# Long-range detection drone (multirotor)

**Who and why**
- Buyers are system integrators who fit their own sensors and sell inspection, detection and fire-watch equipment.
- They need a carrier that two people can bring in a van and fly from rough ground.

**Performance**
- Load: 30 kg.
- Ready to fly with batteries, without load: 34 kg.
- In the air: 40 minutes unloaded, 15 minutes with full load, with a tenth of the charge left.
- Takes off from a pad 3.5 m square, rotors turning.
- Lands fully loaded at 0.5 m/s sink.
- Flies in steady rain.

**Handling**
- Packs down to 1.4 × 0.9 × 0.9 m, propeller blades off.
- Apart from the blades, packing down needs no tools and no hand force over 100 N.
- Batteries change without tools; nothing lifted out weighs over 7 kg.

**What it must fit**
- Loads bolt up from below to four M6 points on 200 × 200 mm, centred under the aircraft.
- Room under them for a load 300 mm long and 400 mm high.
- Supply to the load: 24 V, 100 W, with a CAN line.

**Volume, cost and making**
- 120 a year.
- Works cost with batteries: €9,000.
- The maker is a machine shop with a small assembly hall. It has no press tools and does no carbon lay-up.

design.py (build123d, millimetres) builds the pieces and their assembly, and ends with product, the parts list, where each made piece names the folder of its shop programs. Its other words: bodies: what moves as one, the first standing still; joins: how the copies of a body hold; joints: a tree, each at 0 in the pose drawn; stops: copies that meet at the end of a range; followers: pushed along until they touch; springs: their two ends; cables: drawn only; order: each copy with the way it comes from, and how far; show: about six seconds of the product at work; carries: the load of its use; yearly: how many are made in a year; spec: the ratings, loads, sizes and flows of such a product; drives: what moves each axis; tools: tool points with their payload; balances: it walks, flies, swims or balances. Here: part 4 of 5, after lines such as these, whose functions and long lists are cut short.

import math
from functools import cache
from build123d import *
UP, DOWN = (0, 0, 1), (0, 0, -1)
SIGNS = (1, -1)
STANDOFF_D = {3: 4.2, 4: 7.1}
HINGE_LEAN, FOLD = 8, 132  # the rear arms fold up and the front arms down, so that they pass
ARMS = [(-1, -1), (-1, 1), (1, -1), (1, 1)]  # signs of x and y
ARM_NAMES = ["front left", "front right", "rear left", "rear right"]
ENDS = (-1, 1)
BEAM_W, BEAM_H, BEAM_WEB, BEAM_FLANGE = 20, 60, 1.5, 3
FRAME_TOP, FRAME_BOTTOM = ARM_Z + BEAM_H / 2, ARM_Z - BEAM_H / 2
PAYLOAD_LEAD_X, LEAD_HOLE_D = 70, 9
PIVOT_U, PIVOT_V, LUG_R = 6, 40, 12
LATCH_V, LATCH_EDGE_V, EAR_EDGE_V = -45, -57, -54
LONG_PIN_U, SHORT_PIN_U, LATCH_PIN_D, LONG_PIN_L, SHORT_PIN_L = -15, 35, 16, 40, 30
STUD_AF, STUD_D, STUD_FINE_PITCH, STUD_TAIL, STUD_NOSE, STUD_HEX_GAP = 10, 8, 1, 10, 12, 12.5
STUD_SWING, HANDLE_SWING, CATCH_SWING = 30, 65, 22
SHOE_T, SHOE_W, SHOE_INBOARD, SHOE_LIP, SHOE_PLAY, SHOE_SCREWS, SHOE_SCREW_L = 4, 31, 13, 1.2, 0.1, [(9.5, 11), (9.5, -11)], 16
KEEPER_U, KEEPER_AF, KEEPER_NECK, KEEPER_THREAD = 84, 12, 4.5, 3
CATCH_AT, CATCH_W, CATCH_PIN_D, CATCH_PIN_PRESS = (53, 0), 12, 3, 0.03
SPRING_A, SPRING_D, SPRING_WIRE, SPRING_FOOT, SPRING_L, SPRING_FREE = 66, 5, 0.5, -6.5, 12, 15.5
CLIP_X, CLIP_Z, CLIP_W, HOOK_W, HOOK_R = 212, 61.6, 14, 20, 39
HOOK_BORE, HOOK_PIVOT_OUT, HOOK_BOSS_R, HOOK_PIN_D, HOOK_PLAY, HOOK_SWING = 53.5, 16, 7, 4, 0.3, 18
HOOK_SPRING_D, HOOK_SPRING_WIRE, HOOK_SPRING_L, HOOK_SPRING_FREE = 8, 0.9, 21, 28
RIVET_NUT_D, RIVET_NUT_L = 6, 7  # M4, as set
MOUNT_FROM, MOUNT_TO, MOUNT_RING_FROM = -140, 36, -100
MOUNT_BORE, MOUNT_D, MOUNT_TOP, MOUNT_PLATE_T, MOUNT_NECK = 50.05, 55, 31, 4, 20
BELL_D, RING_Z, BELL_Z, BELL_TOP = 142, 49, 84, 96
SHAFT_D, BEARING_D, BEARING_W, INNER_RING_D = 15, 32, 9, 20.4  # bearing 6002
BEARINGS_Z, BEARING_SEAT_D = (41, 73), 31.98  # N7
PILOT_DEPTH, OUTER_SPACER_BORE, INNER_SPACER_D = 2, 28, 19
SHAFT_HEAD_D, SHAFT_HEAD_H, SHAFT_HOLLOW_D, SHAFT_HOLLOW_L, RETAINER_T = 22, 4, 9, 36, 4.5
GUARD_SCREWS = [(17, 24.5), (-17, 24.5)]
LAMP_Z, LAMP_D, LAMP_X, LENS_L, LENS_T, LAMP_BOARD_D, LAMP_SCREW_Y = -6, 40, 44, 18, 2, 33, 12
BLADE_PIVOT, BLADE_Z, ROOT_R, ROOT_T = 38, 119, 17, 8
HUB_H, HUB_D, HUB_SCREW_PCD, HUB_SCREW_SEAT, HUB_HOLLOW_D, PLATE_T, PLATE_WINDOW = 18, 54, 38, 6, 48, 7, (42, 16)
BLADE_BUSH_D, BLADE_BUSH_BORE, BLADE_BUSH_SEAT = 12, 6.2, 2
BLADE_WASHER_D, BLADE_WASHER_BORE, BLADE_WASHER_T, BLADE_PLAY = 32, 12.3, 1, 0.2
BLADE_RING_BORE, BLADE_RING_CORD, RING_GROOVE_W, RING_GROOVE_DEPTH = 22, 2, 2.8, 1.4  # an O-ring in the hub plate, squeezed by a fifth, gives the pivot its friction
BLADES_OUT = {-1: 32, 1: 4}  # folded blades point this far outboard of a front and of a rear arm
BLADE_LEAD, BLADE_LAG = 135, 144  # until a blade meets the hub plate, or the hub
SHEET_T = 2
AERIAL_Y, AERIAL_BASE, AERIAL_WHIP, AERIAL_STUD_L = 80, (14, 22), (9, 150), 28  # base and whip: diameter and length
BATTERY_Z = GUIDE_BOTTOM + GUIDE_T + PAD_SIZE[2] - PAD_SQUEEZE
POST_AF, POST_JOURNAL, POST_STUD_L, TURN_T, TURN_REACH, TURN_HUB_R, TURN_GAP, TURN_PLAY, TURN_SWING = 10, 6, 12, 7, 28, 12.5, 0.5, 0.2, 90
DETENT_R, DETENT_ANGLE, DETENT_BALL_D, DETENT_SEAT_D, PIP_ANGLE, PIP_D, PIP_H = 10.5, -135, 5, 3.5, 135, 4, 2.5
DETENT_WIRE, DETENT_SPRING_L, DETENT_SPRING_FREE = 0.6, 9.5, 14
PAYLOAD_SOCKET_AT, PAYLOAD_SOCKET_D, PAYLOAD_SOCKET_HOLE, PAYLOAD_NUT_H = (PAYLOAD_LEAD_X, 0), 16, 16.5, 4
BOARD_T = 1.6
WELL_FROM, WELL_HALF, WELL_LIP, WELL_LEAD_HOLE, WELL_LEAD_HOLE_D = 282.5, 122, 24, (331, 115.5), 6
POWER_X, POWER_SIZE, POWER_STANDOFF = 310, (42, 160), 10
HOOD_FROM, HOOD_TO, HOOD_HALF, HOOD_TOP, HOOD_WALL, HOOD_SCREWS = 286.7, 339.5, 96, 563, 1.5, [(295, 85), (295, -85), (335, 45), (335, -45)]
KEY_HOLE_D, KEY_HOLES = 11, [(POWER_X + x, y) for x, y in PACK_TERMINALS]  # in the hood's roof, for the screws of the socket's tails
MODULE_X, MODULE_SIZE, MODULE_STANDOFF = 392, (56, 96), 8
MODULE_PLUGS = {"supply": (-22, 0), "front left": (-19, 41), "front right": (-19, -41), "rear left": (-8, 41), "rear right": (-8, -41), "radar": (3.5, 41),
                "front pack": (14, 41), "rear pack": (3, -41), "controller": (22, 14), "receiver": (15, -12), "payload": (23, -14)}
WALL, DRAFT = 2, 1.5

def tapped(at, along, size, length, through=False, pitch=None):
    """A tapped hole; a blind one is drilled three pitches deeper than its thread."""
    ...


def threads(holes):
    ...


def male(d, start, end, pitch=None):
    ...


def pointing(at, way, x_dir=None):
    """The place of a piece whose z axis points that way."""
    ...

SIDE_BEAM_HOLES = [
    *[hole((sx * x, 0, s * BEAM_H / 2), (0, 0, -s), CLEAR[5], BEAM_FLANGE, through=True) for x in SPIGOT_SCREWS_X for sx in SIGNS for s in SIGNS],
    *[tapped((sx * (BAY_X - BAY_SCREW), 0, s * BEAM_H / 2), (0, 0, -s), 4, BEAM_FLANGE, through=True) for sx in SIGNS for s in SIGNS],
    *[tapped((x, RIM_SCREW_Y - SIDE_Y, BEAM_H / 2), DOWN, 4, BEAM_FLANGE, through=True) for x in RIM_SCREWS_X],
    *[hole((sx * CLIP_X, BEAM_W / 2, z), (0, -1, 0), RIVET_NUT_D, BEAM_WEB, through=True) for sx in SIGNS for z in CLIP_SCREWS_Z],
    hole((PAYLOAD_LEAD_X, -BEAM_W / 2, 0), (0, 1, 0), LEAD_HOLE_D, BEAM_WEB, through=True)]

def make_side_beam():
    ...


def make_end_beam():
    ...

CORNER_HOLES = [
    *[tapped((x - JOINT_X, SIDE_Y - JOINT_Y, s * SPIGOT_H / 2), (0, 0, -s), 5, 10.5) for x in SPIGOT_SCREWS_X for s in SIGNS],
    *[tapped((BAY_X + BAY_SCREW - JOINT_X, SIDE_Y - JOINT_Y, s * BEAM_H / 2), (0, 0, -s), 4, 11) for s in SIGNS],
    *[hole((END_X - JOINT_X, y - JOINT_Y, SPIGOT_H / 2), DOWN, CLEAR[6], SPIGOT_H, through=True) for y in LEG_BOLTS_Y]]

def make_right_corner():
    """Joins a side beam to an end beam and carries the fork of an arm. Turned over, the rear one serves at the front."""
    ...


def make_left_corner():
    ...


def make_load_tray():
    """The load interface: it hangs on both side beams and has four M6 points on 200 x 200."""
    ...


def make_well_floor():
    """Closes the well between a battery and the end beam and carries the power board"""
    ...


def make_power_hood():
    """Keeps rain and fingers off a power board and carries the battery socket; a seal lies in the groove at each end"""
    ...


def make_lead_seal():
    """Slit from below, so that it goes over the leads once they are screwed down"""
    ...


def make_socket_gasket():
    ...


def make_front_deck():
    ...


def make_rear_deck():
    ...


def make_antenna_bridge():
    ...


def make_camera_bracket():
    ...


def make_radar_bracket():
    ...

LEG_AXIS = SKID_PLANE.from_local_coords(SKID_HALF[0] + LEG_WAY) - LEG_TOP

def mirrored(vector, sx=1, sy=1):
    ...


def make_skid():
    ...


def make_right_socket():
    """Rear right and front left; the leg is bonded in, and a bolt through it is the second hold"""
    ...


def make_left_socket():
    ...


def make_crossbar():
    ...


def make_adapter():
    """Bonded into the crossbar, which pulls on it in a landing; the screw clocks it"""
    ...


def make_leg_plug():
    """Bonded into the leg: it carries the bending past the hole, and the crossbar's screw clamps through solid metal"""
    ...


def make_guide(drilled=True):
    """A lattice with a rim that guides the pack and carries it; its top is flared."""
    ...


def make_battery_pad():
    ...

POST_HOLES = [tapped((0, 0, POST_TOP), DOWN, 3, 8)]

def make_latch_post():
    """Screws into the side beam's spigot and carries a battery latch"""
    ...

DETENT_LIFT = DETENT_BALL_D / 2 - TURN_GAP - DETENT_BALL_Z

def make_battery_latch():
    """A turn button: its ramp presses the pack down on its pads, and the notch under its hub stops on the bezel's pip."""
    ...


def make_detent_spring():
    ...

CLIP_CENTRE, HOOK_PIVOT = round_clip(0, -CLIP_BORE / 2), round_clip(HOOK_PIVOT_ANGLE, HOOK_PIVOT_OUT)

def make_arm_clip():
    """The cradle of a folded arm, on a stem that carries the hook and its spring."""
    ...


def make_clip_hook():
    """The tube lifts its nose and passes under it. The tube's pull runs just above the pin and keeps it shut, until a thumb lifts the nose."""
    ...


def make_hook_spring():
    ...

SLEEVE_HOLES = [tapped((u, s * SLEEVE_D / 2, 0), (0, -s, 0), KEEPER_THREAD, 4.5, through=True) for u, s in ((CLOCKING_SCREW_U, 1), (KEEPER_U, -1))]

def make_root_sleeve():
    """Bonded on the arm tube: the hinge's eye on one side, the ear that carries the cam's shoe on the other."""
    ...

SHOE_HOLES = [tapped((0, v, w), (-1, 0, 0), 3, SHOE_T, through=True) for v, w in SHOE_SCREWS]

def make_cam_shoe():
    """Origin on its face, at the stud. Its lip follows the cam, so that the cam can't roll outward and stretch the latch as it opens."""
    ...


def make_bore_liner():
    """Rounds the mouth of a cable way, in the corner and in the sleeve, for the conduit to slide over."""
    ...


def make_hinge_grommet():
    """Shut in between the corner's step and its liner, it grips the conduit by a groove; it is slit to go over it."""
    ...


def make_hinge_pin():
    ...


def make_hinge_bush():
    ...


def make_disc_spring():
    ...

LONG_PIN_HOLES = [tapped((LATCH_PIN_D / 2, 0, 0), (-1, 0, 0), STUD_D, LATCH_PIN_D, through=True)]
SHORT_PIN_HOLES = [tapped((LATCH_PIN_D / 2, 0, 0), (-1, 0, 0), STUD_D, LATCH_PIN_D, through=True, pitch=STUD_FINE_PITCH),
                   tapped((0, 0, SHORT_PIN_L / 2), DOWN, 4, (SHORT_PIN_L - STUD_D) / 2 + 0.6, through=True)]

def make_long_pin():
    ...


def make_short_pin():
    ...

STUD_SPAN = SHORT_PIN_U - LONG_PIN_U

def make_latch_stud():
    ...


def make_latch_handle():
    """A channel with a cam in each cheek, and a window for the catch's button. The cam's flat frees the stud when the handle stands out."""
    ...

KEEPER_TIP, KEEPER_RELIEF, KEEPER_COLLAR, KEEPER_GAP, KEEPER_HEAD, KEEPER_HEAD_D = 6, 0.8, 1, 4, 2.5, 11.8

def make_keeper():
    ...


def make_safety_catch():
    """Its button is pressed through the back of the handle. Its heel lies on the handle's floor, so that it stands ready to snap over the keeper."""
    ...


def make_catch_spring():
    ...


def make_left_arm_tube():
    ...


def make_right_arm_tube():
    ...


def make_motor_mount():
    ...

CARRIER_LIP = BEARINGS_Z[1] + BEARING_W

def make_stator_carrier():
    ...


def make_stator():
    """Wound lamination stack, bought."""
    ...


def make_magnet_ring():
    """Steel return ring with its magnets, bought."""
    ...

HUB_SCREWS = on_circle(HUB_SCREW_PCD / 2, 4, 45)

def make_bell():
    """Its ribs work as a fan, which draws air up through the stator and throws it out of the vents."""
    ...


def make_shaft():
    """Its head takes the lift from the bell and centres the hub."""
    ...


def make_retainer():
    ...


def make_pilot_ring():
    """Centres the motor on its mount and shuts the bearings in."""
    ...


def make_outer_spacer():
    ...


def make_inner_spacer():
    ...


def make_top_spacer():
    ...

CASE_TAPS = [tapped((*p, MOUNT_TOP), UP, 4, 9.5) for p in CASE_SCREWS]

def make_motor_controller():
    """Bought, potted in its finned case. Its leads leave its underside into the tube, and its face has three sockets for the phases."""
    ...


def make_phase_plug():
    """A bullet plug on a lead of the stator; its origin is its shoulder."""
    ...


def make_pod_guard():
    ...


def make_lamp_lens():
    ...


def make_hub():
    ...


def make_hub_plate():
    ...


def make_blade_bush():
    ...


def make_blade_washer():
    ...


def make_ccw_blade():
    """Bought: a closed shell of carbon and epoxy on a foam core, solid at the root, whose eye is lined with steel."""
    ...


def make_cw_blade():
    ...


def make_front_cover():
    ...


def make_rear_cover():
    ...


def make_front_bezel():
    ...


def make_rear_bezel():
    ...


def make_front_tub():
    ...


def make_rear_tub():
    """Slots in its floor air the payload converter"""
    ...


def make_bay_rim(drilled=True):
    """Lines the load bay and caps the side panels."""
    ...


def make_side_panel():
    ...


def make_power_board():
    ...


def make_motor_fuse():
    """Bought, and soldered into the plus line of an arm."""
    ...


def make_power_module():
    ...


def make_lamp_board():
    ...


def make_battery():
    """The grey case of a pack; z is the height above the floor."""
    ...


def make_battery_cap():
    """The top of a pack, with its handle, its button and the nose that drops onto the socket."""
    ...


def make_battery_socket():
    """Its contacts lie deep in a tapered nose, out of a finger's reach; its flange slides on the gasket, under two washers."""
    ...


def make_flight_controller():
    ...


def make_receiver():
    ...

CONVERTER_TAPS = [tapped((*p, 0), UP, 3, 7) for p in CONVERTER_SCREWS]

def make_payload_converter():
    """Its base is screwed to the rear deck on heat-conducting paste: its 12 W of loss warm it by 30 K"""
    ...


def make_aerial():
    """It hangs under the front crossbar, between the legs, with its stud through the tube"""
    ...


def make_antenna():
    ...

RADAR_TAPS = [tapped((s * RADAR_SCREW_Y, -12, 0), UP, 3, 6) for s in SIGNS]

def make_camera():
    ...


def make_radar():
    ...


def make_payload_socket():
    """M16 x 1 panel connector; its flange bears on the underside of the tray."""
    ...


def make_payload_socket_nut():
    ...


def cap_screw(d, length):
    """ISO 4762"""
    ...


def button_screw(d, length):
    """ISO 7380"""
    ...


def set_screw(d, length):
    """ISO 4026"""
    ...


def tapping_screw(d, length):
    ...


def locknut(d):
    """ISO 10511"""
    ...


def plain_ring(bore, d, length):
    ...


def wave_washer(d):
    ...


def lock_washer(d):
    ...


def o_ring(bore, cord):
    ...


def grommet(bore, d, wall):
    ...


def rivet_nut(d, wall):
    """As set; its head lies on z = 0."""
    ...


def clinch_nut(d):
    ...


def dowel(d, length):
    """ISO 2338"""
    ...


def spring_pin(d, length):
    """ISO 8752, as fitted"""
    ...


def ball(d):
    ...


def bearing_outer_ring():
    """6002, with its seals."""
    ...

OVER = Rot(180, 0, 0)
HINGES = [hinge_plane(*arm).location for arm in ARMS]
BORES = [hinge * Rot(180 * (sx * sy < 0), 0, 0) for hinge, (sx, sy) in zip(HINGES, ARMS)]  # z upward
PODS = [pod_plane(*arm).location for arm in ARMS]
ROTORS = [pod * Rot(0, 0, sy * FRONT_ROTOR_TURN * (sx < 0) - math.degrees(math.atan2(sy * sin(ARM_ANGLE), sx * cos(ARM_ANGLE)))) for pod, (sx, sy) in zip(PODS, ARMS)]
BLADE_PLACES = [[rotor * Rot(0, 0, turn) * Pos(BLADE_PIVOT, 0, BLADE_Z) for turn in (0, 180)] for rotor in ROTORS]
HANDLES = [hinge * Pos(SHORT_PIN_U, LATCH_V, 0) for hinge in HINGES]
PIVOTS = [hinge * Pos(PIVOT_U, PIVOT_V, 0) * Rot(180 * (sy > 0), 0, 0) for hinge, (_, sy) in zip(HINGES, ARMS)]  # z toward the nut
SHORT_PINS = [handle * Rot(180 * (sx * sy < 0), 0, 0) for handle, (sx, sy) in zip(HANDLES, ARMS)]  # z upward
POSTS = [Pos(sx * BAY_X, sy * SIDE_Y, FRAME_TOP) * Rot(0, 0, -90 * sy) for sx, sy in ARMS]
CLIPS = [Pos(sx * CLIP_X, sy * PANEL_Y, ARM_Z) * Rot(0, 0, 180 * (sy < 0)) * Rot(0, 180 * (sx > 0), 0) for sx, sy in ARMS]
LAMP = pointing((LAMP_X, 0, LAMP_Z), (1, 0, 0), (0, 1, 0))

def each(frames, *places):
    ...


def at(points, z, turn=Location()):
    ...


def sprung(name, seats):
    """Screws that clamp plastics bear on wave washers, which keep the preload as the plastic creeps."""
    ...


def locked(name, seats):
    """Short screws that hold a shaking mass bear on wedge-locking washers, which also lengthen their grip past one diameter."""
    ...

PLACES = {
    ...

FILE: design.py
    "Pilot ring": each(PODS, Pos(0, 0, MOUNT_TOP - PILOT_DEPTH)),
    "Outer spacer": each(PODS, Pos(0, 0, BEARINGS_Z[0] + BEARING_W)),
    "Bearing outer ring": each(PODS, *[Pos(0, 0, z) for z in BEARINGS_Z]),
    "Pod guard": PODS,
    **sprung("Guard", each(PODS, *[pointing((MOUNT_TO + WALL, y, z), (1, 0, 0)) for y, z in GUARD_SCREWS])),
    "Lamp board": each(PODS, LAMP),
    "Lamp screw": each(PODS, *[LAMP * Pos(s * LAMP_SCREW_Y, 0, BOARD_T) for s in SIGNS]),
    "Lamp lens": each(PODS, LAMP),
    # rotors
    "Bearing inner ring": each(ROTORS, *[Pos(0, 0, z) for z in BEARINGS_Z]),
    "Inner spacer": each(ROTORS, Pos(0, 0, BEARINGS_Z[0] + BEARING_W)),
    "Top spacer": each(ROTORS, Pos(0, 0, CARRIER_LIP)),
    "Shaft": ROTORS,
    "Retainer": each(ROTORS, Pos(0, 0, BEARINGS_Z[0] - RETAINER_T)),
    **locked("Retainer", each(ROTORS, Pos(0, 0, BEARINGS_Z[0] - RETAINER_T) * OVER)),
    "Bell": ROTORS,
    "Magnet ring": ROTORS,
    "Hub": each(ROTORS, Pos(0, 0, BELL_TOP)),
    "Hub screw": each(ROTORS, *at(HUB_SCREWS, BELL_TOP + HUB_SCREW_SEAT)),
    "Blade bush": [blade * Pos(0, 0, -ROOT_T / 2 - BLADE_WASHER_T - BLADE_BUSH_SEAT) for pair in BLADE_PLACES for blade in pair],
    "Blade washer": [blade * Pos(0, 0, z) for pair in BLADE_PLACES for z in (-ROOT_T / 2 - BLADE_WASHER_T, ROOT_T / 2) for blade in pair],
    "CCW blade": [blade for pair, (sx, sy) in zip(BLADE_PLACES, ARMS) if sx * sy > 0 for blade in pair],
    "CW blade": [blade for pair, (sx, sy) in zip(BLADE_PLACES, ARMS) if sx * sy < 0 for blade in pair],
    "Blade O-ring": [blade * Pos(0, 0, ROOT_T / 2 + BLADE_WASHER_T + (BLADE_PLAY + RING_GROOVE_DEPTH) / 2) for pair in BLADE_PLACES for blade in pair],
    "Hub plate": each(ROTORS, Pos(0, 0, BLADE_Z + ROOT_T / 2 + BLADE_PLAY + BLADE_WASHER_T)),
    "Blade bolt": [blade * Pos(0, 0, ROOT_T / 2 + BLADE_PLAY + BLADE_WASHER_T + PLATE_T) for pair in BLADE_PLACES for blade in pair],
}


def copies(name, piece):
    return [place * piece for place in PLACES[name]]


if __name__ == "__main__":
    assembly = Compound(children=[
        *copies("Side beam", make_side_beam()),  # Side beam
        *copies("End beam", make_end_beam()),  # End beam
        *copies("Right corner", make_right_corner()),  # Right corner
        *copies("Left corner", make_left_corner()),  # Left corner
        *copies("Spigot screw", button_screw(5, 12)),  # Spigot screw
        *copies("Latch post", make_latch_post()),  # Latch post
        *copies("Beam grommet", grommet(5, LEAD_HOLE_D, BEAM_WEB)),  # Beam grommet
        *copies("Battery guide", make_guide()),  # Battery guide
        *copies("Battery pad", make_battery_pad()),  # Battery pad
        *copies("Guide wave washer", wave_washer(4)),  # Guide wave washer
        *copies("Guide screw", button_screw(4, 12)),  # Guide screw
        *copies("Load tray", make_load_tray()),  # Load tray
        *copies("Load nut", clinch_nut(6)),  # Load nut
        *copies("Payload socket", make_payload_socket()),  # Payload socket
        *copies("Payload socket nut", make_payload_socket_nut()),  # Payload socket nut
        *copies("Clip nut", rivet_nut(4, BEAM_WEB)),  # Clip nut
        *copies("Arm clip", make_arm_clip()),  # Arm clip
        *copies("Clip hook", make_clip_hook()),  # Clip hook
        *copies("Hook pin", spring_pin(HOOK_PIN_D, HOOK_W)),  # Hook pin
        *copies("Hook spring", make_hook_spring()),  # Hook spring
        *copies("Clip wave washer", wave_washer(4)),  # Clip wave washer
        *copies("Clip screw", button_screw(4, 12)),  # Clip screw
        *copies("Skid", make_skid()),  # Skid
        *copies("Leg plug", make_leg_plug()),  # Leg plug
        *copies("Right socket", make_right_socket()),  # Right socket
        *copies("Left socket", make_left_socket()),  # Left socket
        *copies("Socket bolt", cap_screw(5, 45)),  # Socket bolt
        *copies("Socket nut", locknut(5)),  # Socket nut
        *copies("Leg bolt", cap_screw(6, 75)),  # Leg bolt
        *copies("Crossbar", make_crossbar()),  # Crossbar
        *copies("Crossbar adapter", make_adapter()),  # Crossbar adapter
        *copies("Adapter screw", button_screw(4, 10)),  # Adapter screw
        *copies("Crossbar screw", button_screw(5, 35)),  # Crossbar screw
        *copies("Aerial", make_aerial()),  # Aerial
        *copies("Aerial nut", locknut(5)),  # Aerial nut
        *copies("Radar bracket", make_radar_bracket()),  # Radar bracket
        *copies("Radar", make_radar()),  # Radar
        *copies("Radar screw", button_screw(3, 6)),  # Radar screw
        *copies("Radar bolt", button_screw(3, 30)),  # Radar bolt
        *copies("Radar nut", locknut(3)),  # Radar nut
        *copies("Well floor", make_well_floor()),  # Well floor
        *copies("Well grommet", grommet(3, WELL_LEAD_HOLE_D, SHEET_T)),  # Well grommet
        *copies("Power standoff", plain_ring(4, STANDOFF_D[4], POWER_STANDOFF)),  # Power standoff
        *copies("Power board", make_power_board()),  # Power board
        *copies("Motor fuse", make_motor_fuse()),  # Motor fuse
        *copies("Power board screw", button_screw(4, 8)),  # Power board screw
        *copies("Power hood", make_power_hood()),  # Power hood
        *copies("Lead seal", make_lead_seal()),  # Lead seal
        *copies("Hood screw", tapping_screw(2.9, 9.5)),  # Hood screw
        *copies("Hood grommet", grommet(0, KEY_HOLE_D, HOOD_WALL)),  # Hood grommet
        *copies("Socket gasket", make_socket_gasket()),  # Socket gasket
        *copies("Battery socket", make_battery_socket()),  # Battery socket
        *copies("Float washer", plain_ring(3.2, 12, 1)),  # Float washer
        *copies("Float screw", tapping_screw(2.9, 9.5)),  # Float screw
        *copies("Front deck", make_front_deck()),  # Front deck
        *copies("Rear deck", make_rear_deck()),  # Rear deck
        *copies("Cover nut", clinch_nut(4)),  # Cover nut
        *copies("Tub nut", clinch_nut(4)),  # Tub nut
        *copies("Bridge nut", clinch_nut(3)),  # Bridge nut
        *copies("Module standoff", plain_ring(3, STANDOFF_D[3], 8)),  # Module standoff
        *copies("Power module", make_power_module()),  # Power module
        *copies("Module screw", button_screw(3, 6)),  # Module screw
        *copies("Flight controller", make_flight_controller()),  # Flight controller
        *copies("Antenna bridge", make_antenna_bridge()),  # Antenna bridge
        *copies("Bridge screw", button_screw(3, 6)),  # Bridge screw
        *copies("Satellite antenna", make_antenna()),  # Satellite antenna
        *copies("Receiver", make_receiver()),  # Receiver
        *copies("Payload converter", make_payload_converter()),  # Payload converter
        *copies("Converter lock washer", lock_washer(3)),  # Converter lock washer
        *copies("Converter screw", button_screw(3, 10)),  # Converter screw
        *copies("Front tub", make_front_tub()),  # Front tub
        *copies("Rear tub", make_rear_tub()),  # Rear tub
        *copies("Tub grommet", grommet(3, WELL_LEAD_HOLE_D, WALL)),  # Tub grommet
        *copies("Tub wave washer", wave_washer(4)),  # Tub wave washer
        *copies("Tub screw", button_screw(4, 8)),  # Tub screw
        *copies("Camera bracket", make_camera_bracket()),  # Camera bracket
        *copies("Camera bracket screw", tapping_screw(2.9, 9.5)),  # Camera bracket screw
        *copies("Camera", make_camera()),  # Camera
        *copies("Camera screw", button_screw(3, 16)),  # Camera screw
        *copies("Camera nut", clinch_nut(3)),  # Camera nut
        *copies("Front cover", make_front_cover()),  # Front cover
        *copies("Rear cover", make_rear_cover()),  # Rear cover
        *copies("Cover wave washer", wave_washer(4)),  # Cover wave washer
        *copies("Cover screw", button_screw(4, 8)),  # Cover screw
        *copies("Front bezel", make_front_bezel()),  # Front bezel
        *copies("Rear bezel", make_rear_bezel()),  # Rear bezel
        *copies("Bezel wave washer", wave_washer(4)),  # Bezel wave washer
        *copies("Bezel screw", cap_screw(4, 55)),  # Bezel screw
        *copies("Bay rim", make_bay_rim()),  # Bay rim
        *copies("Rim wave washer", wave_washer(4)),  # Rim wave washer
        *copies("Rim screw", button_screw(4, 10)),  # Rim screw
        *copies("Side panel", make_side_panel()),  # Side panel
        *copies("Panel screw", tapping_screw(2.9, 9.5)),  # Panel screw
        *copies("Battery", make_battery()),  # Battery
        *copies("Battery cap", make_battery_cap()),  # Battery cap
        *copies("Battery latch", make_battery_latch()),  # Battery latch
        *copies("Detent ball", ball(DETENT_BALL_D)),  # Detent ball
        *copies("Detent spring", make_detent_spring()),  # Detent spring
        *copies("Latch washer", plain_ring(3.2, 12, 1)),  # Latch washer
        *copies("Latch screw", button_screw(3, 8)),  # Latch screw
        *copies("Root sleeve", make_root_sleeve()),  # Root sleeve
        *copies("Cam shoe", make_cam_shoe()),  # Cam shoe
        *copies("Shoe screw", cap_screw(3, SHOE_SCREW_L)),  # Shoe screw
        *copies("Bore liner", make_bore_liner()),  # Bore liner
        *copies("Hinge grommet", make_hinge_grommet()),  # Hinge grommet
        *copies("Hinge bush", make_hinge_bush()),  # Hinge bush
        *copies("Hinge pin", make_hinge_pin()),  # Hinge pin
        *copies("Hinge spring", make_disc_spring()),  # Hinge spring
        *copies("Hinge nut", locknut(8)),  # Hinge nut
        *copies("Long pin", make_long_pin()),  # Long pin
        *copies("Latch stud", make_latch_stud()),  # Latch stud
        *copies("Short pin", make_short_pin()),  # Short pin
        *copies("Stud lock screw", set_screw(4, 8)),  # Stud lock screw
        *copies("Latch handle", make_latch_handle()),  # Latch handle
        *copies("Safety catch", make_safety_catch()),  # Safety catch
        *copies("Catch pin", dowel(3, 18)),  # Catch pin
        *copies("Catch spring", make_catch_spring()),  # Catch spring
        *copies("Keeper", make_keeper()),  # Keeper
        *copies("Sleeve screw", button_screw(3, 6)),  # Sleeve screw
        *copies("Left arm tube", make_left_arm_tube()),  # Left arm tube
        *copies("Right arm tube", make_right_arm_tube()),  # Right arm tube
        *copies("Motor mount", make_motor_mount()),  # Motor mount
        *copies("Clamp screw", cap_screw(4, 16)),  # Clamp screw
        *copies("Mount lock screw", button_screw(4, 6)),  # Mount lock screw
        *copies("Motor controller", make_motor_controller()),  # Motor controller
        *copies("Phase plug", make_phase_plug()),  # Phase plug
        *copies("Case screw", cap_screw(4, 12)),  # Case screw
        *copies("Stator carrier", make_stator_carrier()),  # Stator carrier
        *copies("Stator", make_stator()),  # Stator
        *copies("Motor lock washer", lock_washer(5)),  # Motor lock washer
        *copies("Motor screw", cap_screw(5, 12)),  # Motor screw
        *copies("Pilot ring", make_pilot_ring()),  # Pilot ring
        *copies("Outer spacer", make_outer_spacer()),  # Outer spacer
        *copies("Bearing outer ring", bearing_outer_ring()),  # Bearing outer ring
        *copies("Pod guard", make_pod_guard()),  # Pod guard
        *copies("Guard wave washer", wave_washer(3)),  # Guard wave washer
        *copies("Guard screw", button_screw(3, 8)),  # Guard screw
        *copies("Lamp board", make_lamp_board()),  # Lamp board
        *copies("Lamp screw", tapping_screw(2.2, 6.5)),  # Lamp screw
        *copies("Lamp lens", make_lamp_lens()),  # Lamp lens
        *copies("Bearing inner ring", plain_ring(SHAFT_D, INNER_RING_D, BEARING_W)),  # Bearing inner ring
        *copies("Inner spacer", make_inner_spacer()),  # Inner spacer
        *copies("Top spacer", make_top_spacer()),  # Top spacer
        *copies("Shaft", make_shaft()),  # Shaft
        *copies("Retainer", make_retainer()),  # Retainer
        *copies("Retainer lock washer", lock_washer(6)),  # Retainer lock washer
        *copies("Retainer screw", button_screw(6, 20)),  # Retainer screw
        *copies("Bell", make_bell()),  # Bell
        *copies("Magnet ring", make_magnet_ring()),  # Magnet ring
        *copies("Hub", make_hub()),  # Hub
        *copies("Hub screw", cap_screw(5, 16)),  # Hub screw
        *copies("Blade bush", make_blade_bush()),  # Blade bush
        *copies("Blade washer", make_blade_washer()),  # Blade washer
        *copies("CCW blade", make_ccw_blade()),  # CCW blade
        *copies("CW blade", make_cw_blade()),  # CW blade
        *copies("Blade O-ring", o_ring(BLADE_RING_BORE, BLADE_RING_CORD)),  # Blade O-ring
        *copies("Hub plate", make_hub_plate()),  # Hub plate
        *copies("Blade bolt", cap_screw(6, 30)),  # Blade bolt
    ])


# The product

def of(name, k=0, shares=1):
    """The names of the copies of a piece, or of the k-th share of them."""
    count = len(PLACES[name]) // shares
    return [f"{name}-{k * count + n + 1}" for n in range(count)]


def on_arm(k, *names):
    return [copy for name in names for copy in of(name, k, len(ARMS))]


def at_end(k, *names):
    return [copy for name in names for copy in of(name, k, len(ENDS))]


one = lambda k, name: on_arm(k, name)[0]
hand = lambda k: "Left" if ARMS[k][1] < 0 else "Right"
corner_of = lambda k: f"{hand(k)} corner-{k // 2 + 1}"
tube_of = lambda k: f"{hand(k)} arm tube-{k // 2 + 1}"
socket_of = lambda k: f"{'Right' if ARMS[k][0] * ARMS[k][1] > 0 else 'Left'} socket-{k // 2 + 1}"
blades_of = lambda k: of("CCW blade" if ARMS[k][0] * ARMS[k][1] > 0 else "CW blade", k // 2, 2)
spot = lambda place, *point: list((place * Pos(*point or (0, 0, 0))).position)
way = lambda place, *direction: list((place * Pos(*direction)).position - place.position)
END_NAMES = ["front", "rear"]


def made(name, material, finish, **more):
    return name, {"folder": name.lower().replace(" ", "_"), "material": material, "finish": finish, **more}


def bought(name, what, **more):
    return name, {"bought": what, **more}


AL6061, AL7075, AL5052, STAINLESS = "aluminium 6061-T6", "aluminium 7075-T6", "aluminium 5052-H32", "stainless steel 303"
PIN_STEEL = "alloy steel 42CrMo4"
BLACK, ORANGE, GREY, DARK = "#1e1e20 paint", "#f06e27 plastic", "#484d52 plastic", "#222224 plastic"
ANODISED = "#1e1e20 anodised aluminium"
BLACK_STEEL = {"finish": "blackened steel"}
PACK = "lithium battery pack 14S 51.8 V 30 Ah with protection board, thermistor, switch, pre-charge and CAN gauge"
CARBON = {"material": "carbon fibre", "finish": "#2a2a2c plastic", "grams": 405}
BLADE = {"material": "carbon fibre", "finish": "#303032 plastic", "grams": 210}

PIECES = dict([
    made("Side beam", AL6061, ANODISED, threads=threads(SIDE_BEAM_HOLES)),
    made("End beam", AL6061, ANODISED),
    made("Right corner", AL7075, ANODISED, threads=threads(CORNER_HOLES)),
    made("Left corner", AL7075, ANODISED, threads=threads([{**h, "at": mirrored(h["at"], 1, -1)} for h in CORNER_HOLES])),
    made("Latch post", AL6061, ANODISED, threads=[male(5, -2, -POST_STUD_L), *threads(POST_HOLES)]),
    made("Battery guide", "PA6-GF30", DARK),
    made("Battery pad", "foam", "black rubber"),
    made("Load tray", AL5052, ANODISED),
    made("Arm clip", "PA12", DARK),
    made("Clip hook", "PA12", DARK),
    made("Hook spring", "stainless steel 304", "stainless steel 304"),
    made("Skid", AL6061, BLACK),
    made("Leg plug", AL6061, "aluminium"),
    made("Right socket", "aluminium A356", BLACK),
    made("Left socket", "aluminium A356", BLACK),
    made("Crossbar", AL6061, ANODISED),
    made("Crossbar adapter", AL6061, ANODISED),
    made("Radar bracket", AL5052, ANODISED),
    made("Well floor", AL5052, ANODISED),
    made("Front deck", AL5052, ANODISED),
    made("Rear deck", AL5052, ANODISED),
    made("Antenna bridge", AL5052, ANODISED),
    made("Camera bracket", AL5052, ANODISED),
    made("Power board", "FR4", "green plastic"),
    made("Power hood", "PA12", DARK),
    made("Lead seal", "rubber EPDM", "black rubber"),
    made("Socket gasket", "foam", "black rubber"),
    made("Power module", "FR4", "green plastic"),
    made("Lamp board", "FR4", "black plastic"),
    made("Front tub", "ASA", "#38383a plastic"),
    made("Rear tub", "ASA", DARK),
    made("Front cover", "ASA", ORANGE),
    made("Rear cover", "ASA", ORANGE),
    made("Side panel", "ASA", ORANGE),
    made("Front bezel", "ASA", GREY),
    made("Rear bezel", "ASA", "#383b3f plastic"),
    made("Bay rim", "ASA", "#383b3f plastic"),
    made("Battery latch", "PA12", DARK),
    made("Detent spring", "stainless steel 304", "stainless steel 304"),
    made("Root sleeve", AL7075, ANODISED, threads=threads(SLEEVE_HOLES)),
    made("Cam shoe", "phosphor bronze", "phosphor bronze", threads=threads(SHOE_HOLES)),
    made("Bore liner", "PA12", DARK),
    made("Hinge bush", "phosphor bronze", "phosphor bronze"),
    made("Hinge grommet", "rubber EPDM", "black rubber"),
    made("Hinge pin", PIN_STEEL, "nickel"),
    made("Long pin", PIN_STEEL, "nickel", threads=threads(LONG_PIN_HOLES)),
    made("Short pin", PIN_STEEL, "nickel", threads=threads(SHORT_PIN_HOLES)),
    made("Latch stud", PIN_STEEL, "nickel", threads=[male(STUD_D, -STUD_TAIL, STUD_HEX_GAP - 2), male(STUD_D, STUD_SPAN - STUD_HEX_GAP + 2, STUD_SPAN + STUD_NOSE, STUD_FINE_PITCH)]),
    made("Latch handle", AL7075, ANODISED),
    made("Safety catch", AL7075, ANODISED),
    made("Catch spring", "stainless steel 304", "stainless steel 304"),
    made("Keeper", STAINLESS, STAINLESS, threads=[male(KEEPER_THREAD, -KEEPER_RELIEF, -KEEPER_TIP)]),
    made("Motor mount", AL6061, ANODISED),
    made("Stator carrier", AL6061, ANODISED),
    made("Pilot ring", AL6061, "aluminium"),
    made("Outer spacer", AL6061, "aluminium"),
    made("Inner spacer", AL7075, "aluminium"),
    made("Top spacer", AL7075, "aluminium"),
    made("Retainer", AL7075, "aluminium"),
    made("Shaft", STAINLESS, STAINLESS),
    made("Bell", AL6061, ANODISED),
    made("Pod guard", "ASA", DARK),
    made("Lamp lens", "acrylic", "clear"),
    made("Hub", AL7075, ANODISED),
    made("Hub plate", AL7075, ANODISED),
    made("Blade bush", STAINLESS, STAINLESS),
    made("Blade washer", "acetal (POM)", "black plastic"),
    bought("CCW blade", "blade of a 53 inch carbon folding propeller, anticlockwise, 2600 rpm, in balanced pairs", **BLADE),
    bought("CW blade", "blade of a 53 inch carbon folding propeller, clockwise, 2600 rpm, in balanced pairs", **BLADE),
    bought("Left arm tube", "carbon fibre tube 50 x 46 x 872, cut and drilled, left", **CARBON),
    bought("Right arm tube", "carbon fibre tube 50 x 46 x 872, cut and drilled, right", **CARBON),
    bought("Stator", "frameless outer-rotor motor 128 x 20, 60 rpm/V, 52 V, 11 Nm, 25 Nm peak", material="copper", finish="copper", grams=900),
    bought("Magnet ring", "frameless outer-rotor motor 128 x 20, 60 rpm/V, 52 V, 11 Nm, 25 Nm peak", material="steel", grams=500, **BLACK_STEEL),
    bought("Motor controller", "potted sensorless field-oriented motor controller, 14S, 80 A, 200 A peak, pulse and CAN inputs, 12 V lamp outlet",
           material="aluminium", finish="#3a3a3c anodised aluminium", grams=300, threads=threads(CASE_TAPS)),
    bought("Phase plug", "bullet plug 6 mm, 140 A, with sealing boot", material="brass", finish="black rubber", grams=5),
    bought("Bearing outer ring", "BEARING 6002"),
    bought("Bearing inner ring", "BEARING 6002"),
    bought("Battery", PACK, material="ABS", finish="#8a8a8a plastic", grams=6150),
    bought("Battery cap", PACK, material="ABS", finish=DARK, grams=450),
    bought("Battery socket", "floating battery socket 60 V 300 A, finger-proof, with four signal poles and sealed-in tails", material="PBT-GF30", finish="black plastic", grams=70),
    bought("Payload socket", "round panel connector 16 mm, 24 V 10 A, with five data poles", material="brass", finish="black plastic", grams=16, threads=[male(PAYLOAD_SOCKET_D, 0, 10, 1)]),
    bought("Payload socket nut", "panel nut M16 x 1", material="brass", finish="nickel", grams=4, threads=threads([tapped((0, 0, 0), UP, PAYLOAD_SOCKET_D, PAYLOAD_NUT_H, pitch=1)])),
    bought("Payload converter", "DC converter module 60 V to 24 V 150 W", material="aluminium", finish="aluminium", grams=85, threads=threads(CONVERTER_TAPS)),
    bought("Flight controller", "flight controller with inertial sensors and barometer, 5 V 3 W", material="aluminium", finish="#b03a20 paint", grams=75),
    bought("Receiver", "radio and video link receiver 12 V 4 W", material="aluminium", finish="dark grey paint", grams=45),
    bought("Aerial", "dipole aerial 2.4 GHz with M5 stud and coaxial lead", material="ABS", finish=DARK, grams=22, threads=[male(5, 0, -AERIAL_STUD_L)]),
    bought("Satellite antenna", "satellite positioning antenna with compass, 5 V", material="ABS", finish="white plastic", grams=35),
    bought("Camera", "pilot camera 12 V 1 W", material="ABS", finish=DARK, grams=25),
    bought("Radar", "obstacle radar 12 V 2 W, CAN", material="ABS", finish="#3c3c3e plastic", grams=60, threads=threads(RADAR_TAPS)),
    bought("Motor fuse", "fuse 125 A, 80 V DC, for soldering to a board", material="PBT-GF30", finish="black plastic", grams=3),
    bought("Beam grommet", "rubber grommet, bore 5, for a 9 mm hole", material="rubber EPDM", finish="black rubber"),
    *[bought(name, "rubber grommet, bore 3, for a 6 mm hole", material="rubber EPDM", finish="black rubber") for name in ("Well grommet", "Tub grommet")],
    bought("Hood grommet", "blind rubber grommet, for an 11 mm hole", material="rubber EPDM", finish="black rubber"),
    bought("Clip nut", "blind rivet nut M4, small head", material="steel", finish="zinc steel", set=True, threads=threads([tapped((0, 0, 0.5), DOWN, 4, RIVET_NUT_L + 0.5)])),
    bought("Camera nut", "CLINCH M3", **BLACK_STEEL),
    bought("Hinge spring", "disc spring 20 x 10.2 x 1.25, EN 16983", material="spring steel", **BLACK_STEEL),
    bought("Hook pin", "spring pin 4 x 20, ISO 8752", material="stainless steel", finish="stainless steel"),
    bought("Detent ball", "BALL 5"),
    bought("Blade O-ring", "ORING 22x2"),
    *[bought(name, "washer 3.2 x 12 x 1", material="stainless steel", grams=1, **BLACK_STEEL) for name in ("Latch washer", "Float washer")],
    *[bought(f"{name} lock washer", f"wedge-locking washer pair for M{d}, DIN 25201", material="stainless steel", **BLACK_STEEL) for name, d in (("Converter", 3), ("Motor", 5), ("Retainer", 6))],
    *[bought(f"{name} wave washer", f"DIN137 M{d}", **BLACK_STEEL) for name, d in (("Guide", 4), ("Clip", 4), ("Tub", 4), ("Cover", 4), ("Bezel", 4), ("Rim", 4), ("Guard", 3))],
    *[bought(name, what, **BLACK_STEEL) for name, what in {
        "Spigot screw": "ISO7380 M5x12", "Guide screw": "ISO7380 M4x12", "Clip screw": "ISO7380 M4x12", "Socket bolt": "ISO4762 M5x45",
        "Socket nut": "ISO10511 M5", "Leg bolt": "ISO4762 M6x75", "Adapter screw": "ISO7380 M4x10", "Crossbar screw": "ISO7380 M5x35",
        "Radar screw": "ISO7380 M3x6", "Radar bolt": "ISO7380 M3x30", "Radar nut": "ISO10511 M3", "Load nut": "CLINCH M6",
        "Power standoff": "STANDOFF M4x10", "Power board screw": "ISO7380 M4x8", "Cover nut": "CLINCH M4", "Tub nut": "CLINCH M4",
        "Bridge nut": "CLINCH M3", "Module standoff": "STANDOFF M3x8", "Module screw": "ISO7380 M3x6", "Bridge screw": "ISO7380 M3x6",
        "Tub screw": "ISO7380 M4x8", "Camera bracket screw": "TAPPING 2.9x9.5", "Camera screw": "ISO7380 M3x16", "Cover screw": "ISO7380 M4x8",
        "Bezel screw": "ISO4762 M4x55", "Rim screw": "ISO7380 M4x10", "Panel screw": "TAPPING 2.9x9.5", "Latch screw": "ISO7380 M3x8",
        "Hinge nut": "ISO10511 M8", "Stud lock screw": "ISO4026 M4x8", "Catch pin": "ISO2338 3x18", "Sleeve screw": "ISO7380 M3x6",
        "Clamp screw": "ISO4762 M4x16", "Mount lock screw": "ISO7380 M4x6", "Shoe screw": "ISO4762 M3x16", "Case screw": "ISO4762 M4x12",
        "Motor screw": "ISO4762 M5x12", "Guard screw": "ISO7380 M3x8", "Lamp screw": "TAPPING 2.2x6.5", "Retainer screw": "ISO7380 M6x20",
        "Hub screw": "ISO4762 M5x16", "Blade bolt": "ISO4762 M6x30", "Aerial nut": "ISO10511 M5", "Converter screw": "ISO7380 M3x10",
        "Hood screw": "TAPPING 2.9x9.5", "Float screw": "TAPPING 2.9x9.5",
    }.items()],
])

BODIES = {"frame": []}
JOINTS, FOLLOWERS, STOPS, SPRINGS, DRIVES = [], [], [], [], []
# Every screw that goes into metal and has neither a locknut nor a wave or locking washer is set with medium thread locker
JOINS = [
    *[[nut, "Load tray-1", "press"] for nut in of("Load nut")],
    *[[nut, "Camera bracket-1", "press"] for nut in of("Camera nut")],
    *[[nut, "Front deck-1", "press"] for nut in at_end(0, "Cover nut", "Tub nut") + of("Bridge nut") + of("Module standoff")],
    *[[nut, "Rear deck-1", "press"] for nut in at_end(1, "Cover nut", "Tub nut")],
    *[[standoff, f"Well floor-{k + 1}", "press"] for k in range(2) for standoff in at_end(k, "Power standoff")],
    # the grommets are buttoned into their holes
    *[[f"Beam grommet-{n}", f"Side beam-{n}", "press"] for n in (1, 2)], ["Well grommet-1", "Well floor-2", "press"], *[[name, "Front tub-1", "press"] for name in of("Tub grommet")],
    *[[name, f"Power hood-{k + 1}", "press"] for k in range(2) for name in at_end(k, "Hood grommet")],
    # soldered
    *[[fuse, f"Power board-{k + 1}", "glue"] for k in range(2) for fuse in at_end(k, "Motor fuse")],
    # double-sided foam tape
    ["Flight controller-1", "Front deck-1", "glue"], ["Receiver-1", "Front deck-1", "glue"], ["Satellite antenna-1", "Antenna bridge-1", "glue"],
    *[[pad, guide, "glue"] for pad, guide in zip(of("Battery pad"), of("Battery guide"))],
    *[[gasket, hood, "glue"] for gasket, hood in zip(of("Socket gasket"), of("Power hood"))],
]


def hinge(name, on, moves, place, axis, span=None, **more):
    JOINTS.append({"name": name, "type": "hinge", "on": on, "moves": moves, "at": spot(place), "axis": way(place, 0, 0, axis), **({"range": span} if span else {}), **more})


def unlatched(arm):
    """The latch open, and the hook of the arm's clip lifted."""
    return {f"{arm} clip": HOOK_SWING, f"{arm} catch": CATCH_SWING, f"{arm} handle": HANDLE_SWING, f"{arm} stud": STUD_SWING}


def stowed(k):
    """The rotor turned, and both blades laid together along the arm."""
    arm, to_arm = ARM_NAMES[k], Plane(ROTORS[k]).x_dir.get_signed_angle(Plane(PODS[k]).x_dir, Plane(PODS[k]).z_dir)
    sx, sy = ARMS[k]
    return {f"{arm} rotor": round((to_arm + 90 + BLADES_OUT[sx] * sx * sy + 180) % 360 - 180), f"{arm} blade 1": 90, f"{arm} blade 2": -90}


def spring(copy, length, foot_body, top_body):
    piece, _, number = copy.rpartition("-")
    place = PLACES[piece][int(number) - 1]
    SPRINGS.append({"copy": copy, "from": [foot_body, spot(place)], "to": [top_body, spot(place, 0, 0, length)]})

for k, arm in enumerate(ARM_NAMES):
    turn, clip, bezel_name = ARMS[k][0] * ARMS[k][1], (k + 2) % 4, f"{END_NAMES[k // 2].capitalize()} bezel-1"
    corner_liner, sleeve_liner = on_arm(k, "Bore liner")
    BODIES[f"{arm} arm"] = [tube_of(k), sleeve_liner, *on_arm(k, "Root sleeve", "Hinge bush", "Cam shoe", "Shoe screw", "Keeper", "Sleeve screw", "Motor mount", "Clamp screw", "Mount lock screw",
                                                              "Motor controller", "Phase plug", "Case screw", "Stator carrier", "Stator", "Motor lock washer", "Motor screw", "Pilot ring", "Outer spacer",
                                                              "Bearing outer ring", "Pod guard", "Guard wave washer", "Guard screw", "Lamp board", "Lamp screw", "Lamp lens")]
    BODIES[f"{arm} rotor"] = on_arm(k, "Bell", "Magnet ring", "Shaft", "Bearing inner ring", "Inner spacer", "Top spacer", "Retainer", "Retainer lock washer", "Retainer screw", "Hub", "Hub screw",
                                    "Blade bush", "Blade washer", "Blade O-ring", "Hub plate", "Blade bolt")
    BODIES[f"{arm} stud"] = on_arm(k, "Latch stud", "Long pin", "Short pin", "Stud lock screw")
    BODIES[f"{arm} handle"] = on_arm(k, "Latch handle", "Catch pin", "Catch spring")
    BODIES[f"{arm} catch"] = on_arm(k, "Safety catch")
    BODIES[f"{arm} clip"] = on_arm(clip, "Clip hook")
    BODIES[f"{arm} battery latch"] = on_arm(k, "Battery latch", "Detent spring")
    BODIES[f"{arm} detent"] = on_arm(k, "Detent ball")
    # A rear arm folds first; the front arm then passes under it. The latch holds an arm open, its clip holds it folded, and the disc spring anywhere between
    first = {**unlatched(ARM_NAMES[k + 2]), **stowed(k + 2), f"{ARM_NAMES[k + 2]} fold": FOLD} if k < 2 else {}
    hinge(f"{arm} fold", "frame", f"{arm} arm", HINGES[k] * Pos(PIVOT_U, PIVOT_V, 0), 1, [0, FOLD], after={**first, **unlatched(arm), **stowed(k)}, holds_by=[one(k, "Latch handle"), one(k, "Cam shoe")])
    hinge(f"{arm} rotor", f"{arm} arm", f"{arm} rotor", PODS[k], 1)
    for n, blade in enumerate(blades_of(k)):
        BODIES[f"{arm} blade {n + 1}"] = [blade]
        hinge(f"{arm} blade {n + 1}", f"{arm} rotor", f"{arm} blade {n + 1}", BLADE_PLACES[k][n], 1, sorted((turn * BLADE_LEAD, -turn * BLADE_LAG)), holds_by=[on_arm(k, "Blade washer")[n + 2], blade])
    hinge(f"{arm} stud", "frame", f"{arm} stud", HINGES[k] * Pos(LONG_PIN_U, LATCH_V, 0), -1, [0, STUD_SWING], after={f"{arm} catch": CATCH_SWING, f"{arm} handle": HANDLE_SWING},
          holds_by=[one(k, "Latch handle"), one(k, "Cam shoe")])
    hinge(f"{arm} handle", f"{arm} stud", f"{arm} handle", HANDLES[k], -1, [0, HANDLE_SWING], after={f"{arm} catch": CATCH_SWING}, holds_by=[one(k, "Safety catch"), one(k, "Keeper")])
    hinge(f"{arm} catch", f"{arm} handle", f"{arm} catch", HANDLES[k] * Pos(*CATCH_AT, 0), -1, [0, CATCH_SWING])
    hinge(f"{arm} clip", "frame", f"{arm} clip", CLIPS[clip] * pointing((0, *HOOK_PIVOT), (1, 0, 0)), 1, [0, HOOK_SWING])
    hinge(f"{arm} battery latch", "frame", f"{arm} battery latch", POSTS[k], 1, [0, TURN_SWING], holds_by=[one(k, "Detent ball"), bezel_name])
    JOINTS.append({"name": f"{arm} detent", "type": "slide", "on": f"{arm} battery latch", "moves": f"{arm} detent", "at": spot(PLACES["Detent ball"][k]), "axis": UP, "range": [0, DETENT_LIFT + 0.1]})
    FOLLOWERS.append({"joint": f"{arm} detent", "between": [one(k, "Detent ball"), bezel_name], "toward": -1})
    STOPS += [{"joint": f"{arm} {joint}", "at": angle, "between": pair} for joint, angle, pair in (
        ("fold", 0, [one(k, "Root sleeve"), corner_of(k)]), ("fold", FOLD, [tube_of(k), one(clip, "Arm clip")]),
        ("stud", 0, [one(k, "Latch stud"), one(k, "Root sleeve")]), ("stud", STUD_SWING, [one(k, "Latch stud"), corner_of(k)]),
        *[(joint, angle, pair) for joint, swing, pair in (("handle", HANDLE_SWING, on_arm(k, "Latch handle", "Latch stud")), ("catch", CATCH_SWING, on_arm(k, "Safety catch", "Latch handle")),
                                                          ("clip", HOOK_SWING, on_arm(clip, "Clip hook", "Arm clip")), ("battery latch", TURN_SWING, [one(k, "Battery latch"), bezel_name]))
          for angle in (0, swing)])]
    spring(one(k, "Catch spring"), SPRING_L, f"{arm} handle", f"{arm} catch")
    spring(one(clip, "Hook spring"), HOOK_SPRING_L, "frame", f"{arm} clip")
    spring(one(k, "Detent spring"), DETENT_SPRING_L, f"{arm} detent", f"{arm} battery latch")
    DRIVES.append({"joint": f"{arm} rotor", "by": on_arm(k, "Stator", "Magnet ring"), "rated": 11, "peak": 25, "speed": 2400 * 6})
    JOINS += [[corner_of(k), f"Side beam-{k % 2 + 1}", "glue"], [corner_of(k), f"End beam-{k // 2 + 1}", "glue"], [corner_liner, corner_of(k), "glue"], [sleeve_liner, one(k, "Root sleeve"), "glue"],
              [tube_of(k), one(k, "Root sleeve"), "glue"], [one(k, "Motor mount"), tube_of(k), "clamp"], [one(k, "Stator"), one(k, "Stator carrier"), "glue"],
              [one(k, "Magnet ring"), one(k, "Bell"), "glue"], [one(k, "Shaft"), one(k, "Bell"), "press"], [one(k, "Lamp lens"), one(k, "Pod guard"), "glue"],
              [one(k, "Catch pin"), one(k, "Latch handle"), "press"], [one(k, "Hook pin"), one(k, "Arm clip"), "press"], [one(k, "Hinge grommet"), corner_of(k), "press"],
              [f"Skid-{k % 2 + 1}", socket_of(k), "glue"], [one(k, "Leg plug"), f"Skid-{k % 2 + 1}", "glue"], [one(k, "Crossbar adapter"), f"Crossbar-{k // 2 + 1}", "glue"],
              *[[nut, f"Side beam-{k % 2 + 1}", "stake"] for nut in on_arm(k, "Clip nut")], *[[plug, one(k, "Motor controller"), "press"] for plug in on_arm(k, "Phase plug")],
              *[[bush, one(k, "Root sleeve"), "press"] for bush in on_arm(k, "Hinge bush")],
              *[[ring, one(k, "Stator carrier"), "press"] for ring in on_arm(k, "Bearing outer ring")], *[[ring, one(k, "Shaft"), "press"] for ring in on_arm(k, "Bearing inner ring")]]

for k, end in enumerate(END_NAMES):
    BODIES[f"{end} battery"] = at_end(k, "Battery", "Battery cap")
    JOINTS.append({"name": f"{end} battery", "type": "slide", "on": "frame", "moves": f"{end} battery", "at": spot(PLACES["Battery"][k], 0, 0, BATTERY_Z), "axis": UP, "range": [0, 310],
                   "comes_out": True, "holds_by": "hand", "after": {f"{end} {side} battery latch": TURN_SWING for side in ("left", "right")}})
    JOINS.append([*at_end(k, "Battery cap", "Battery"), "glue"])  # the pack is sold closed, its cap screwed and sealed on
    STOPS.append({"joint": f"{end} battery", "at": 0, "between": [f"Battery-{k + 1}", one(2 * k, "Battery pad")]})


# Order of assembly

def put(names, direction=None, travel=0):
    names = [names] if isinstance(names, str) else names
    return {"put": names, **({"from": list(direction), "travel": travel} if direction else {})}


def driven(names, travel):
    """Screws, nuts and pins, each from the side that its own z points to; those of one direction go in one step."""
    steps = {}
    for name in names:
        piece, _, number = name.rpartition("-")
        direction = way(PLACES[piece][int(number) - 1], *UP)
        steps.setdefault(tuple(round(v, 4) for v in direction), put([], direction, travel))["put"].append(name)
    return list(steps.values())


def on_washers(washers, screws, travel):
    return [*driven(washers, travel), *driven(screws, travel)]


def group(name, *steps):
    return {"group": name, "steps": list(steps)}


def side_steps(beam, arms):
    return [put(beam), *driven([nut for k in arms for nut in on_arm(k, "Clip nut")], 10), *[put(corner_of(k), (ARMS[k][0], 0, 0), 60) for k in arms], *driven([s for k in arms for s in on_arm(k, "Spigot screw", "Latch post")], 20)]


def skid_group(side):
    arms = (side, side + 2)
    return group(f"skid {side + 1}", put(f"Skid-{side + 1}"), *driven([one(k, "Leg plug") for k in arms], 190), *[put(socket_of(k), -mirrored(LEG_AXIS, *ARMS[k]), 60) for k in arms],
                 *driven([one(k, "Socket bolt") for k in arms], 55), *driven([one(k, "Socket nut") for k in arms], 15))


def end_steps(k):
    end, sx, name = END_NAMES[k], ENDS[k], END_NAMES[k].capitalize()
    electronics = [*driven(of("Bridge nut"), 8), put(of("Module standoff"), DOWN, 12), put("Power module-1", UP, 20), *driven(of("Module screw"), 12), put("Flight controller-1", UP, 20),
                   put("Antenna bridge-1", UP, 40), *driven(of("Bridge screw"), 12), put("Satellite antenna-1", UP, 15), put("Receiver-1", DOWN, 15)] if sx < 0 else [
                   put("Payload converter-1", DOWN, 15), *on_washers(of("Converter lock washer"), of("Converter screw"), 12)]
    aerials = [*driven(of("Aerial"), 35), *driven(of("Aerial nut"), 12)] if sx < 0 else []
    return [group(f"{end} deck", put(f"{name} deck-1"), *driven(at_end(k, "Cover nut", "Tub nut"), 8), *electronics), put(f"@{end} deck", UP, 60), *driven(at_end(k, "Leg bolt"), 85),
            group(f"{end} board", put(f"Power board-{k + 1}"), put(at_end(k, "Motor fuse"), UP, 10)), put(f"@{end} board", UP, 70), *driven(at_end(k, "Power board screw"), 15),
            group(f"{end} hood", put(f"Power hood-{k + 1}"), put(at_end(k, "Lead seal"), DOWN, 45), put(at_end(k, "Socket gasket"), UP, 10), put(at_end(k, "Battery socket"), UP, 10),
                  put(at_end(k, "Float washer"), UP, 25), *driven(at_end(k, "Float screw"), 25)), put(f"@{end} hood", UP, 70), *driven(at_end(k, "Hood screw"), 15),
            put(at_end(k, "Hood grommet"), UP, 8),
            group(f"{end} crossbar", put(f"Crossbar-{k + 1}"), *driven(at_end(k, "Crossbar adapter"), 25), *driven(at_end(k, "Adapter screw"), 12), *aerials),
            put(f"@{end} crossbar", Vector(sx * LEG_AXIS.X, 0, LEG_AXIS.Z).normalized(), 80), *driven(at_end(k, "Crossbar screw"), 45)]


def arm_steps(k):
    arm, pod, hinge_place = ARM_NAMES[k], PODS[k], HINGES[k]
    up, down, out, inward = way(pod, *UP), way(pod, *DOWN), way(pod, 1, 0, 0), way(pod, -1, 0, 0)
    corner_liner, sleeve_liner = on_arm(k, "Bore liner")
    lower, upper = ([on_arm(k, "Bearing outer ring")[n], on_arm(k, "Bearing inner ring")[n]] for n in (0, 1))
    return [
        group(f"{arm} bell", put(one(k, "Bell")), put(one(k, "Magnet ring"), down, 15), put(one(k, "Shaft"), up, 70), put(one(k, "Top spacer"), down, 55)),
        # The shaft is pressed through the upper bearing against a tube under its inner ring. The lower bearing follows, pressed on both rings at once, with the shaft's head on the anvil
        group(f"{arm} motor", put(one(k, "Stator carrier")), put(upper, down, 60), put(one(k, "Stator"), up, 40), put(f"@{arm} bell", up, 60),
              put(one(k, "Outer spacer"), down, 55), put(one(k, "Inner spacer"), down, 55), put(lower, down, 30), put(one(k, "Retainer"), down, 20),
              *on_washers(on_arm(k, "Retainer lock washer"), on_arm(k, "Retainer screw"), 35), put(one(k, "Pilot ring"), down, 20)),
        # The bare mount is clamped on first. The controller's leads then go in through both windows, and the motor is plugged in as it is lowered
        group(f"{arm} arm", put(one(k, "Root sleeve")), *driven(on_arm(k, "Hinge bush"), 25), put(sleeve_liner, inward, 15), put(one(k, "Cam shoe"), out, 15), *driven(on_arm(k, "Shoe screw"), 25),
              put(tube_of(k), out, 100), *driven(on_arm(k, "Keeper", "Sleeve screw"), 12), put(one(k, "Motor mount"), out, 190), *driven(on_arm(k, "Mount lock screw"), 10), *driven(on_arm(k, "Clamp screw"), 25),
              put(one(k, "Motor controller"), up, 30), *driven(on_arm(k, "Case screw"), 20), *driven(on_arm(k, "Phase plug"), 15), put(f"@{arm} motor", up, 50),
              *on_washers(on_arm(k, "Motor lock washer"), on_arm(k, "Motor screw"), 20), put(one(k, "Pod guard"), out, 70), *on_washers(on_arm(k, "Guard wave washer"), on_arm(k, "Guard screw"), 45),
              *driven(on_arm(k, "Lamp board"), 35), *driven(on_arm(k, "Lamp screw"), 35), *driven(on_arm(k, "Lamp lens"), 35)),
        put(one(k, "Hinge grommet"), out, 50), put(corner_liner, out, 30), put(f"@{arm} arm", out, 40), put(one(k, "Hinge pin"), way(PIVOTS[k], *DOWN), 70),
        *driven(on_arm(k, "Hinge spring"), 20), *driven(on_arm(k, "Hinge nut"), 20),
        put(one(k, "Long pin"), way(SHORT_PINS[k], *UP), 60), put(one(k, "Latch stud"), out, 60),
        group(f"{arm} handle", put(one(k, "Latch handle")), put(one(k, "Short pin"), way(SHORT_PINS[k], *UP), 35), *driven(on_arm(k, "Catch spring"), 20),
              put(one(k, "Safety catch"), way(hinge_place, 0, 1, 0), 20), *driven(on_arm(k, "Catch pin"), 22)),
        put(f"@{arm} handle", out, 25), *driven(on_arm(k, "Stud lock screw"), 15)]


def propeller_steps(k):
    up, washers = way(PODS[k], *UP), on_arm(k, "Blade washer")
    return [put(one(k, "Hub"), up, 25), *driven(on_arm(k, "Hub screw"), 35), put(on_arm(k, "Blade bush"), up, 20), put(washers[:2], up, 20), put(blades_of(k), up, 30), put(washers[2:], up, 15),
            put(on_arm(k, "Blade O-ring"), up, 10), put(one(k, "Hub plate"), up, 15), *driven(on_arm(k, "Blade bolt"), 40)]


def clip_steps(k):
    return [put(one(k, "Arm clip"), way(CLIPS[k], 0, 1, 0), 20), put(on_arm(k, "Clip wave washer"), way(CLIPS[k], 1, 0, 0), 15), *driven(on_arm(k, "Clip screw"), 75),
            *driven(on_arm(k, "Hook spring"), 6), put(one(k, "Clip hook"), way(CLIPS[k], 0, -0.6, 0.8), 45), *driven(on_arm(k, "Hook pin"), 25)]


def battery_latch_steps(k):
    name = f"{ARM_NAMES[k]} battery latch"
    return [group(name, put(one(k, "Battery latch")), put(one(k, "Detent spring"), DOWN, 15), put(one(k, "Detent ball"), DOWN, 8)), put(f"@{name}", UP, 12)]


ORDER = [
    *side_steps("Side beam-2", (1, 3)), put(of("End beam"), (0, -1, 0), 70), group("left side", *side_steps("Side beam-1", (0, 2))), put("@left side", (0, -1, 0), 70),
    put("Beam grommet-1", (0, 1, 0), 8), put("Beam grommet-2", (0, -1, 0), 8), put(of("Battery guide"), DOWN, 70),
    *on_washers(of("Guide wave washer"), of("Guide screw"), 20), put(of("Battery pad"), UP, 10),
    group("load tray", put("Load tray-1"), put("Payload socket-1", DOWN, 20), *driven(of("Load nut") + of("Payload socket nut"), 15)), put("@load tray", UP, 70),
    *[step for k, end in enumerate(END_NAMES) for step in (group(f"{end} well", put(f"Well floor-{k + 1}"), put(at_end(k, "Power standoff"), DOWN, 15)), put(f"@{end} well", DOWN, 35))],
    put("Well grommet-1", DOWN, 8), *[step for side in range(2) for step in (skid_group(side), put(f"@skid {side + 1}", DOWN, 20))],
    *end_steps(0), *end_steps(1),
    group("radar", put("Radar bracket-1"), put("Radar-1", (1, 0, 0), 30), *driven(of("Radar screw"), 12)), put("@radar", (1, 0, 0), 20), *driven(of("Radar bolt"), 35), *driven(of("Radar nut"), 10),
    group("camera", put("Camera bracket-1"), *driven(of("Camera nut"), 6), *driven(of("Camera"), 15), *driven(of("Camera screw"), 18)),
    put(["Front tub-1", "Rear tub-1"], DOWN, 35), *on_washers(of("Tub wave washer"), of("Tub screw"), 100), put(of("Tub grommet"), DOWN, 8),
    put("@camera", DOWN, 25), *driven(of("Camera bracket screw"), 15),
    *[step for k in range(len(ARMS)) for step in arm_steps(k)],
    put("Bay rim-1", UP, 20), *on_washers(of("Rim wave washer"), of("Rim screw"), 15), put("Side panel-1", (0, -1, 0), 25), put("Side panel-2", (0, 1, 0), 25), *driven(of("Panel screw"), 15),
    put(["Front cover-1", "Rear cover-1"], UP, 70), *on_washers(of("Cover wave washer"), of("Cover screw"), 80),
    put(["Front bezel-1", "Rear bezel-1"], UP, 70), *on_washers(of("Bezel wave washer"), of("Bezel screw"), 60),
    *[step for k in range(len(ARMS)) for step in clip_steps(k)],
    *[step for k in range(len(ARMS)) for step in propeller_steps(k)],
    *[put(at_end(k, "Battery", "Battery cap"), UP, 310) for k in range(len(ENDS))],
    *[step for k in range(len(ARMS)) for step in battery_latch_steps(k)], put(of("Latch washer"), UP, 10), *driven(of("Latch screw"), 14),
]

# Cables
#   52 V, 2 x 80 A, 2 x 220 A peak  each pack feeds its power board through a floating socket and two 16 mm2 tails; two 16 mm2 ties join the boards.
#                     A pack switches on only when its signal poles are seated; it pre-charges the bus, and waits while a live bus differs from it by over 1 V
#   52 V, 60 A, 110 A peak  power board, a 125 A fuse for each arm, pressed-in screw terminals (plus M5 and minus M6, so that the lugs can't be swapped), two 6 mm2 leads to each motor controller
#   phases, 59 A, 130 A peak  motor controller, three bullet plugs and 6 mm2 leads to its stator; it is sensorless, and a propeller has no brake
#   12 V, 0.1 A       each motor controller to its lamp
#   52 V, 5 A fuse    front power board to the power module, rear power board to the payload converter
#   12 V, 1 A         power module: receiver, radar, and the camera through the receiver
#   5 V, 1 A          power module: flight controller, and the satellite antenna through the flight controller
#   24 V, 6 A         payload converter to the socket in the load tray
#   throttle          a pulse line from the flight controller to each motor controller, through a gate on the power module
#   stop              the receiver's stop line shuts that gate, and a motor controller without pulses switches its bridge off
#   CAN, 250 kbit/s   a star with 60 ohms at its hub on the power module: flight controller, the motor controllers' reports, both packs' current, charge and temperature, radar, payload
#   payload data      a serial pair from the socket in the load tray through the power module to the receiver, which has a coaxial lead to each aerial
RED_LEAD, BLACK_LEAD = "red rubber", "black rubber"
PAYLOAD_LEAD_D, COAX_D = 3.4, 2.8
OUTWARD, INWARD, SIDEWAYS = (1, 0, 0), (-1, 0, 0), (0, 1, 0)
# At the hinge the leads run in a smooth, springy conduit. The grommet holds one end; the other slides in the tube, and pushes the leads back into their loose coil
CONDUIT_FROM, CONDUIT_TO, IN_CONDUIT_R, COIL_R, COIL_PITCH, COIL_FROM = -16, 125, 2.9, 14, 100, 180
PLUG_TOP, LUG_L, IN_PASSAGE_R = 6, 7, 2.6
MODULE_TOP = FRAME_TOP + MODULE_STANDOFF + BOARD_T + PLUG_TOP
CABLES = []


def run(body, place, *points, side=1):
    """Points (x, y, z) or (x, y, z, direction) of a cable; side -1 mirrors them."""
    return [(body, Vector(spot(place, x, side * y, z)), Vector(way(place, *mirrored(Vector(heading[0]), 1, side))) if heading else None) for x, y, z, *heading in points]


def cable(d, finish, points):
    """Where no direction is given, the cable lies as on a circle through the points before and after."""
    through = []
    for k, (body, point, heading) in enumerate(points):
        if heading is None:
            before, after = point - points[k - 1][1], points[k + 1][1] - point
            heading = before / before.length ** 2 + after / after.length ** 2
        through.append([body, list(point), list(heading.normalized())])
    CABLES.append({"d": d, "finish": finish, "through": through})


def from_module(plug):
    x, y = MODULE_PLUGS[plug]
    return MODULE_X + x, y, MODULE_TOP, UP


def backward(points):
    return [(body, point, -heading if heading else None) for body, point, heading in points[::-1]]
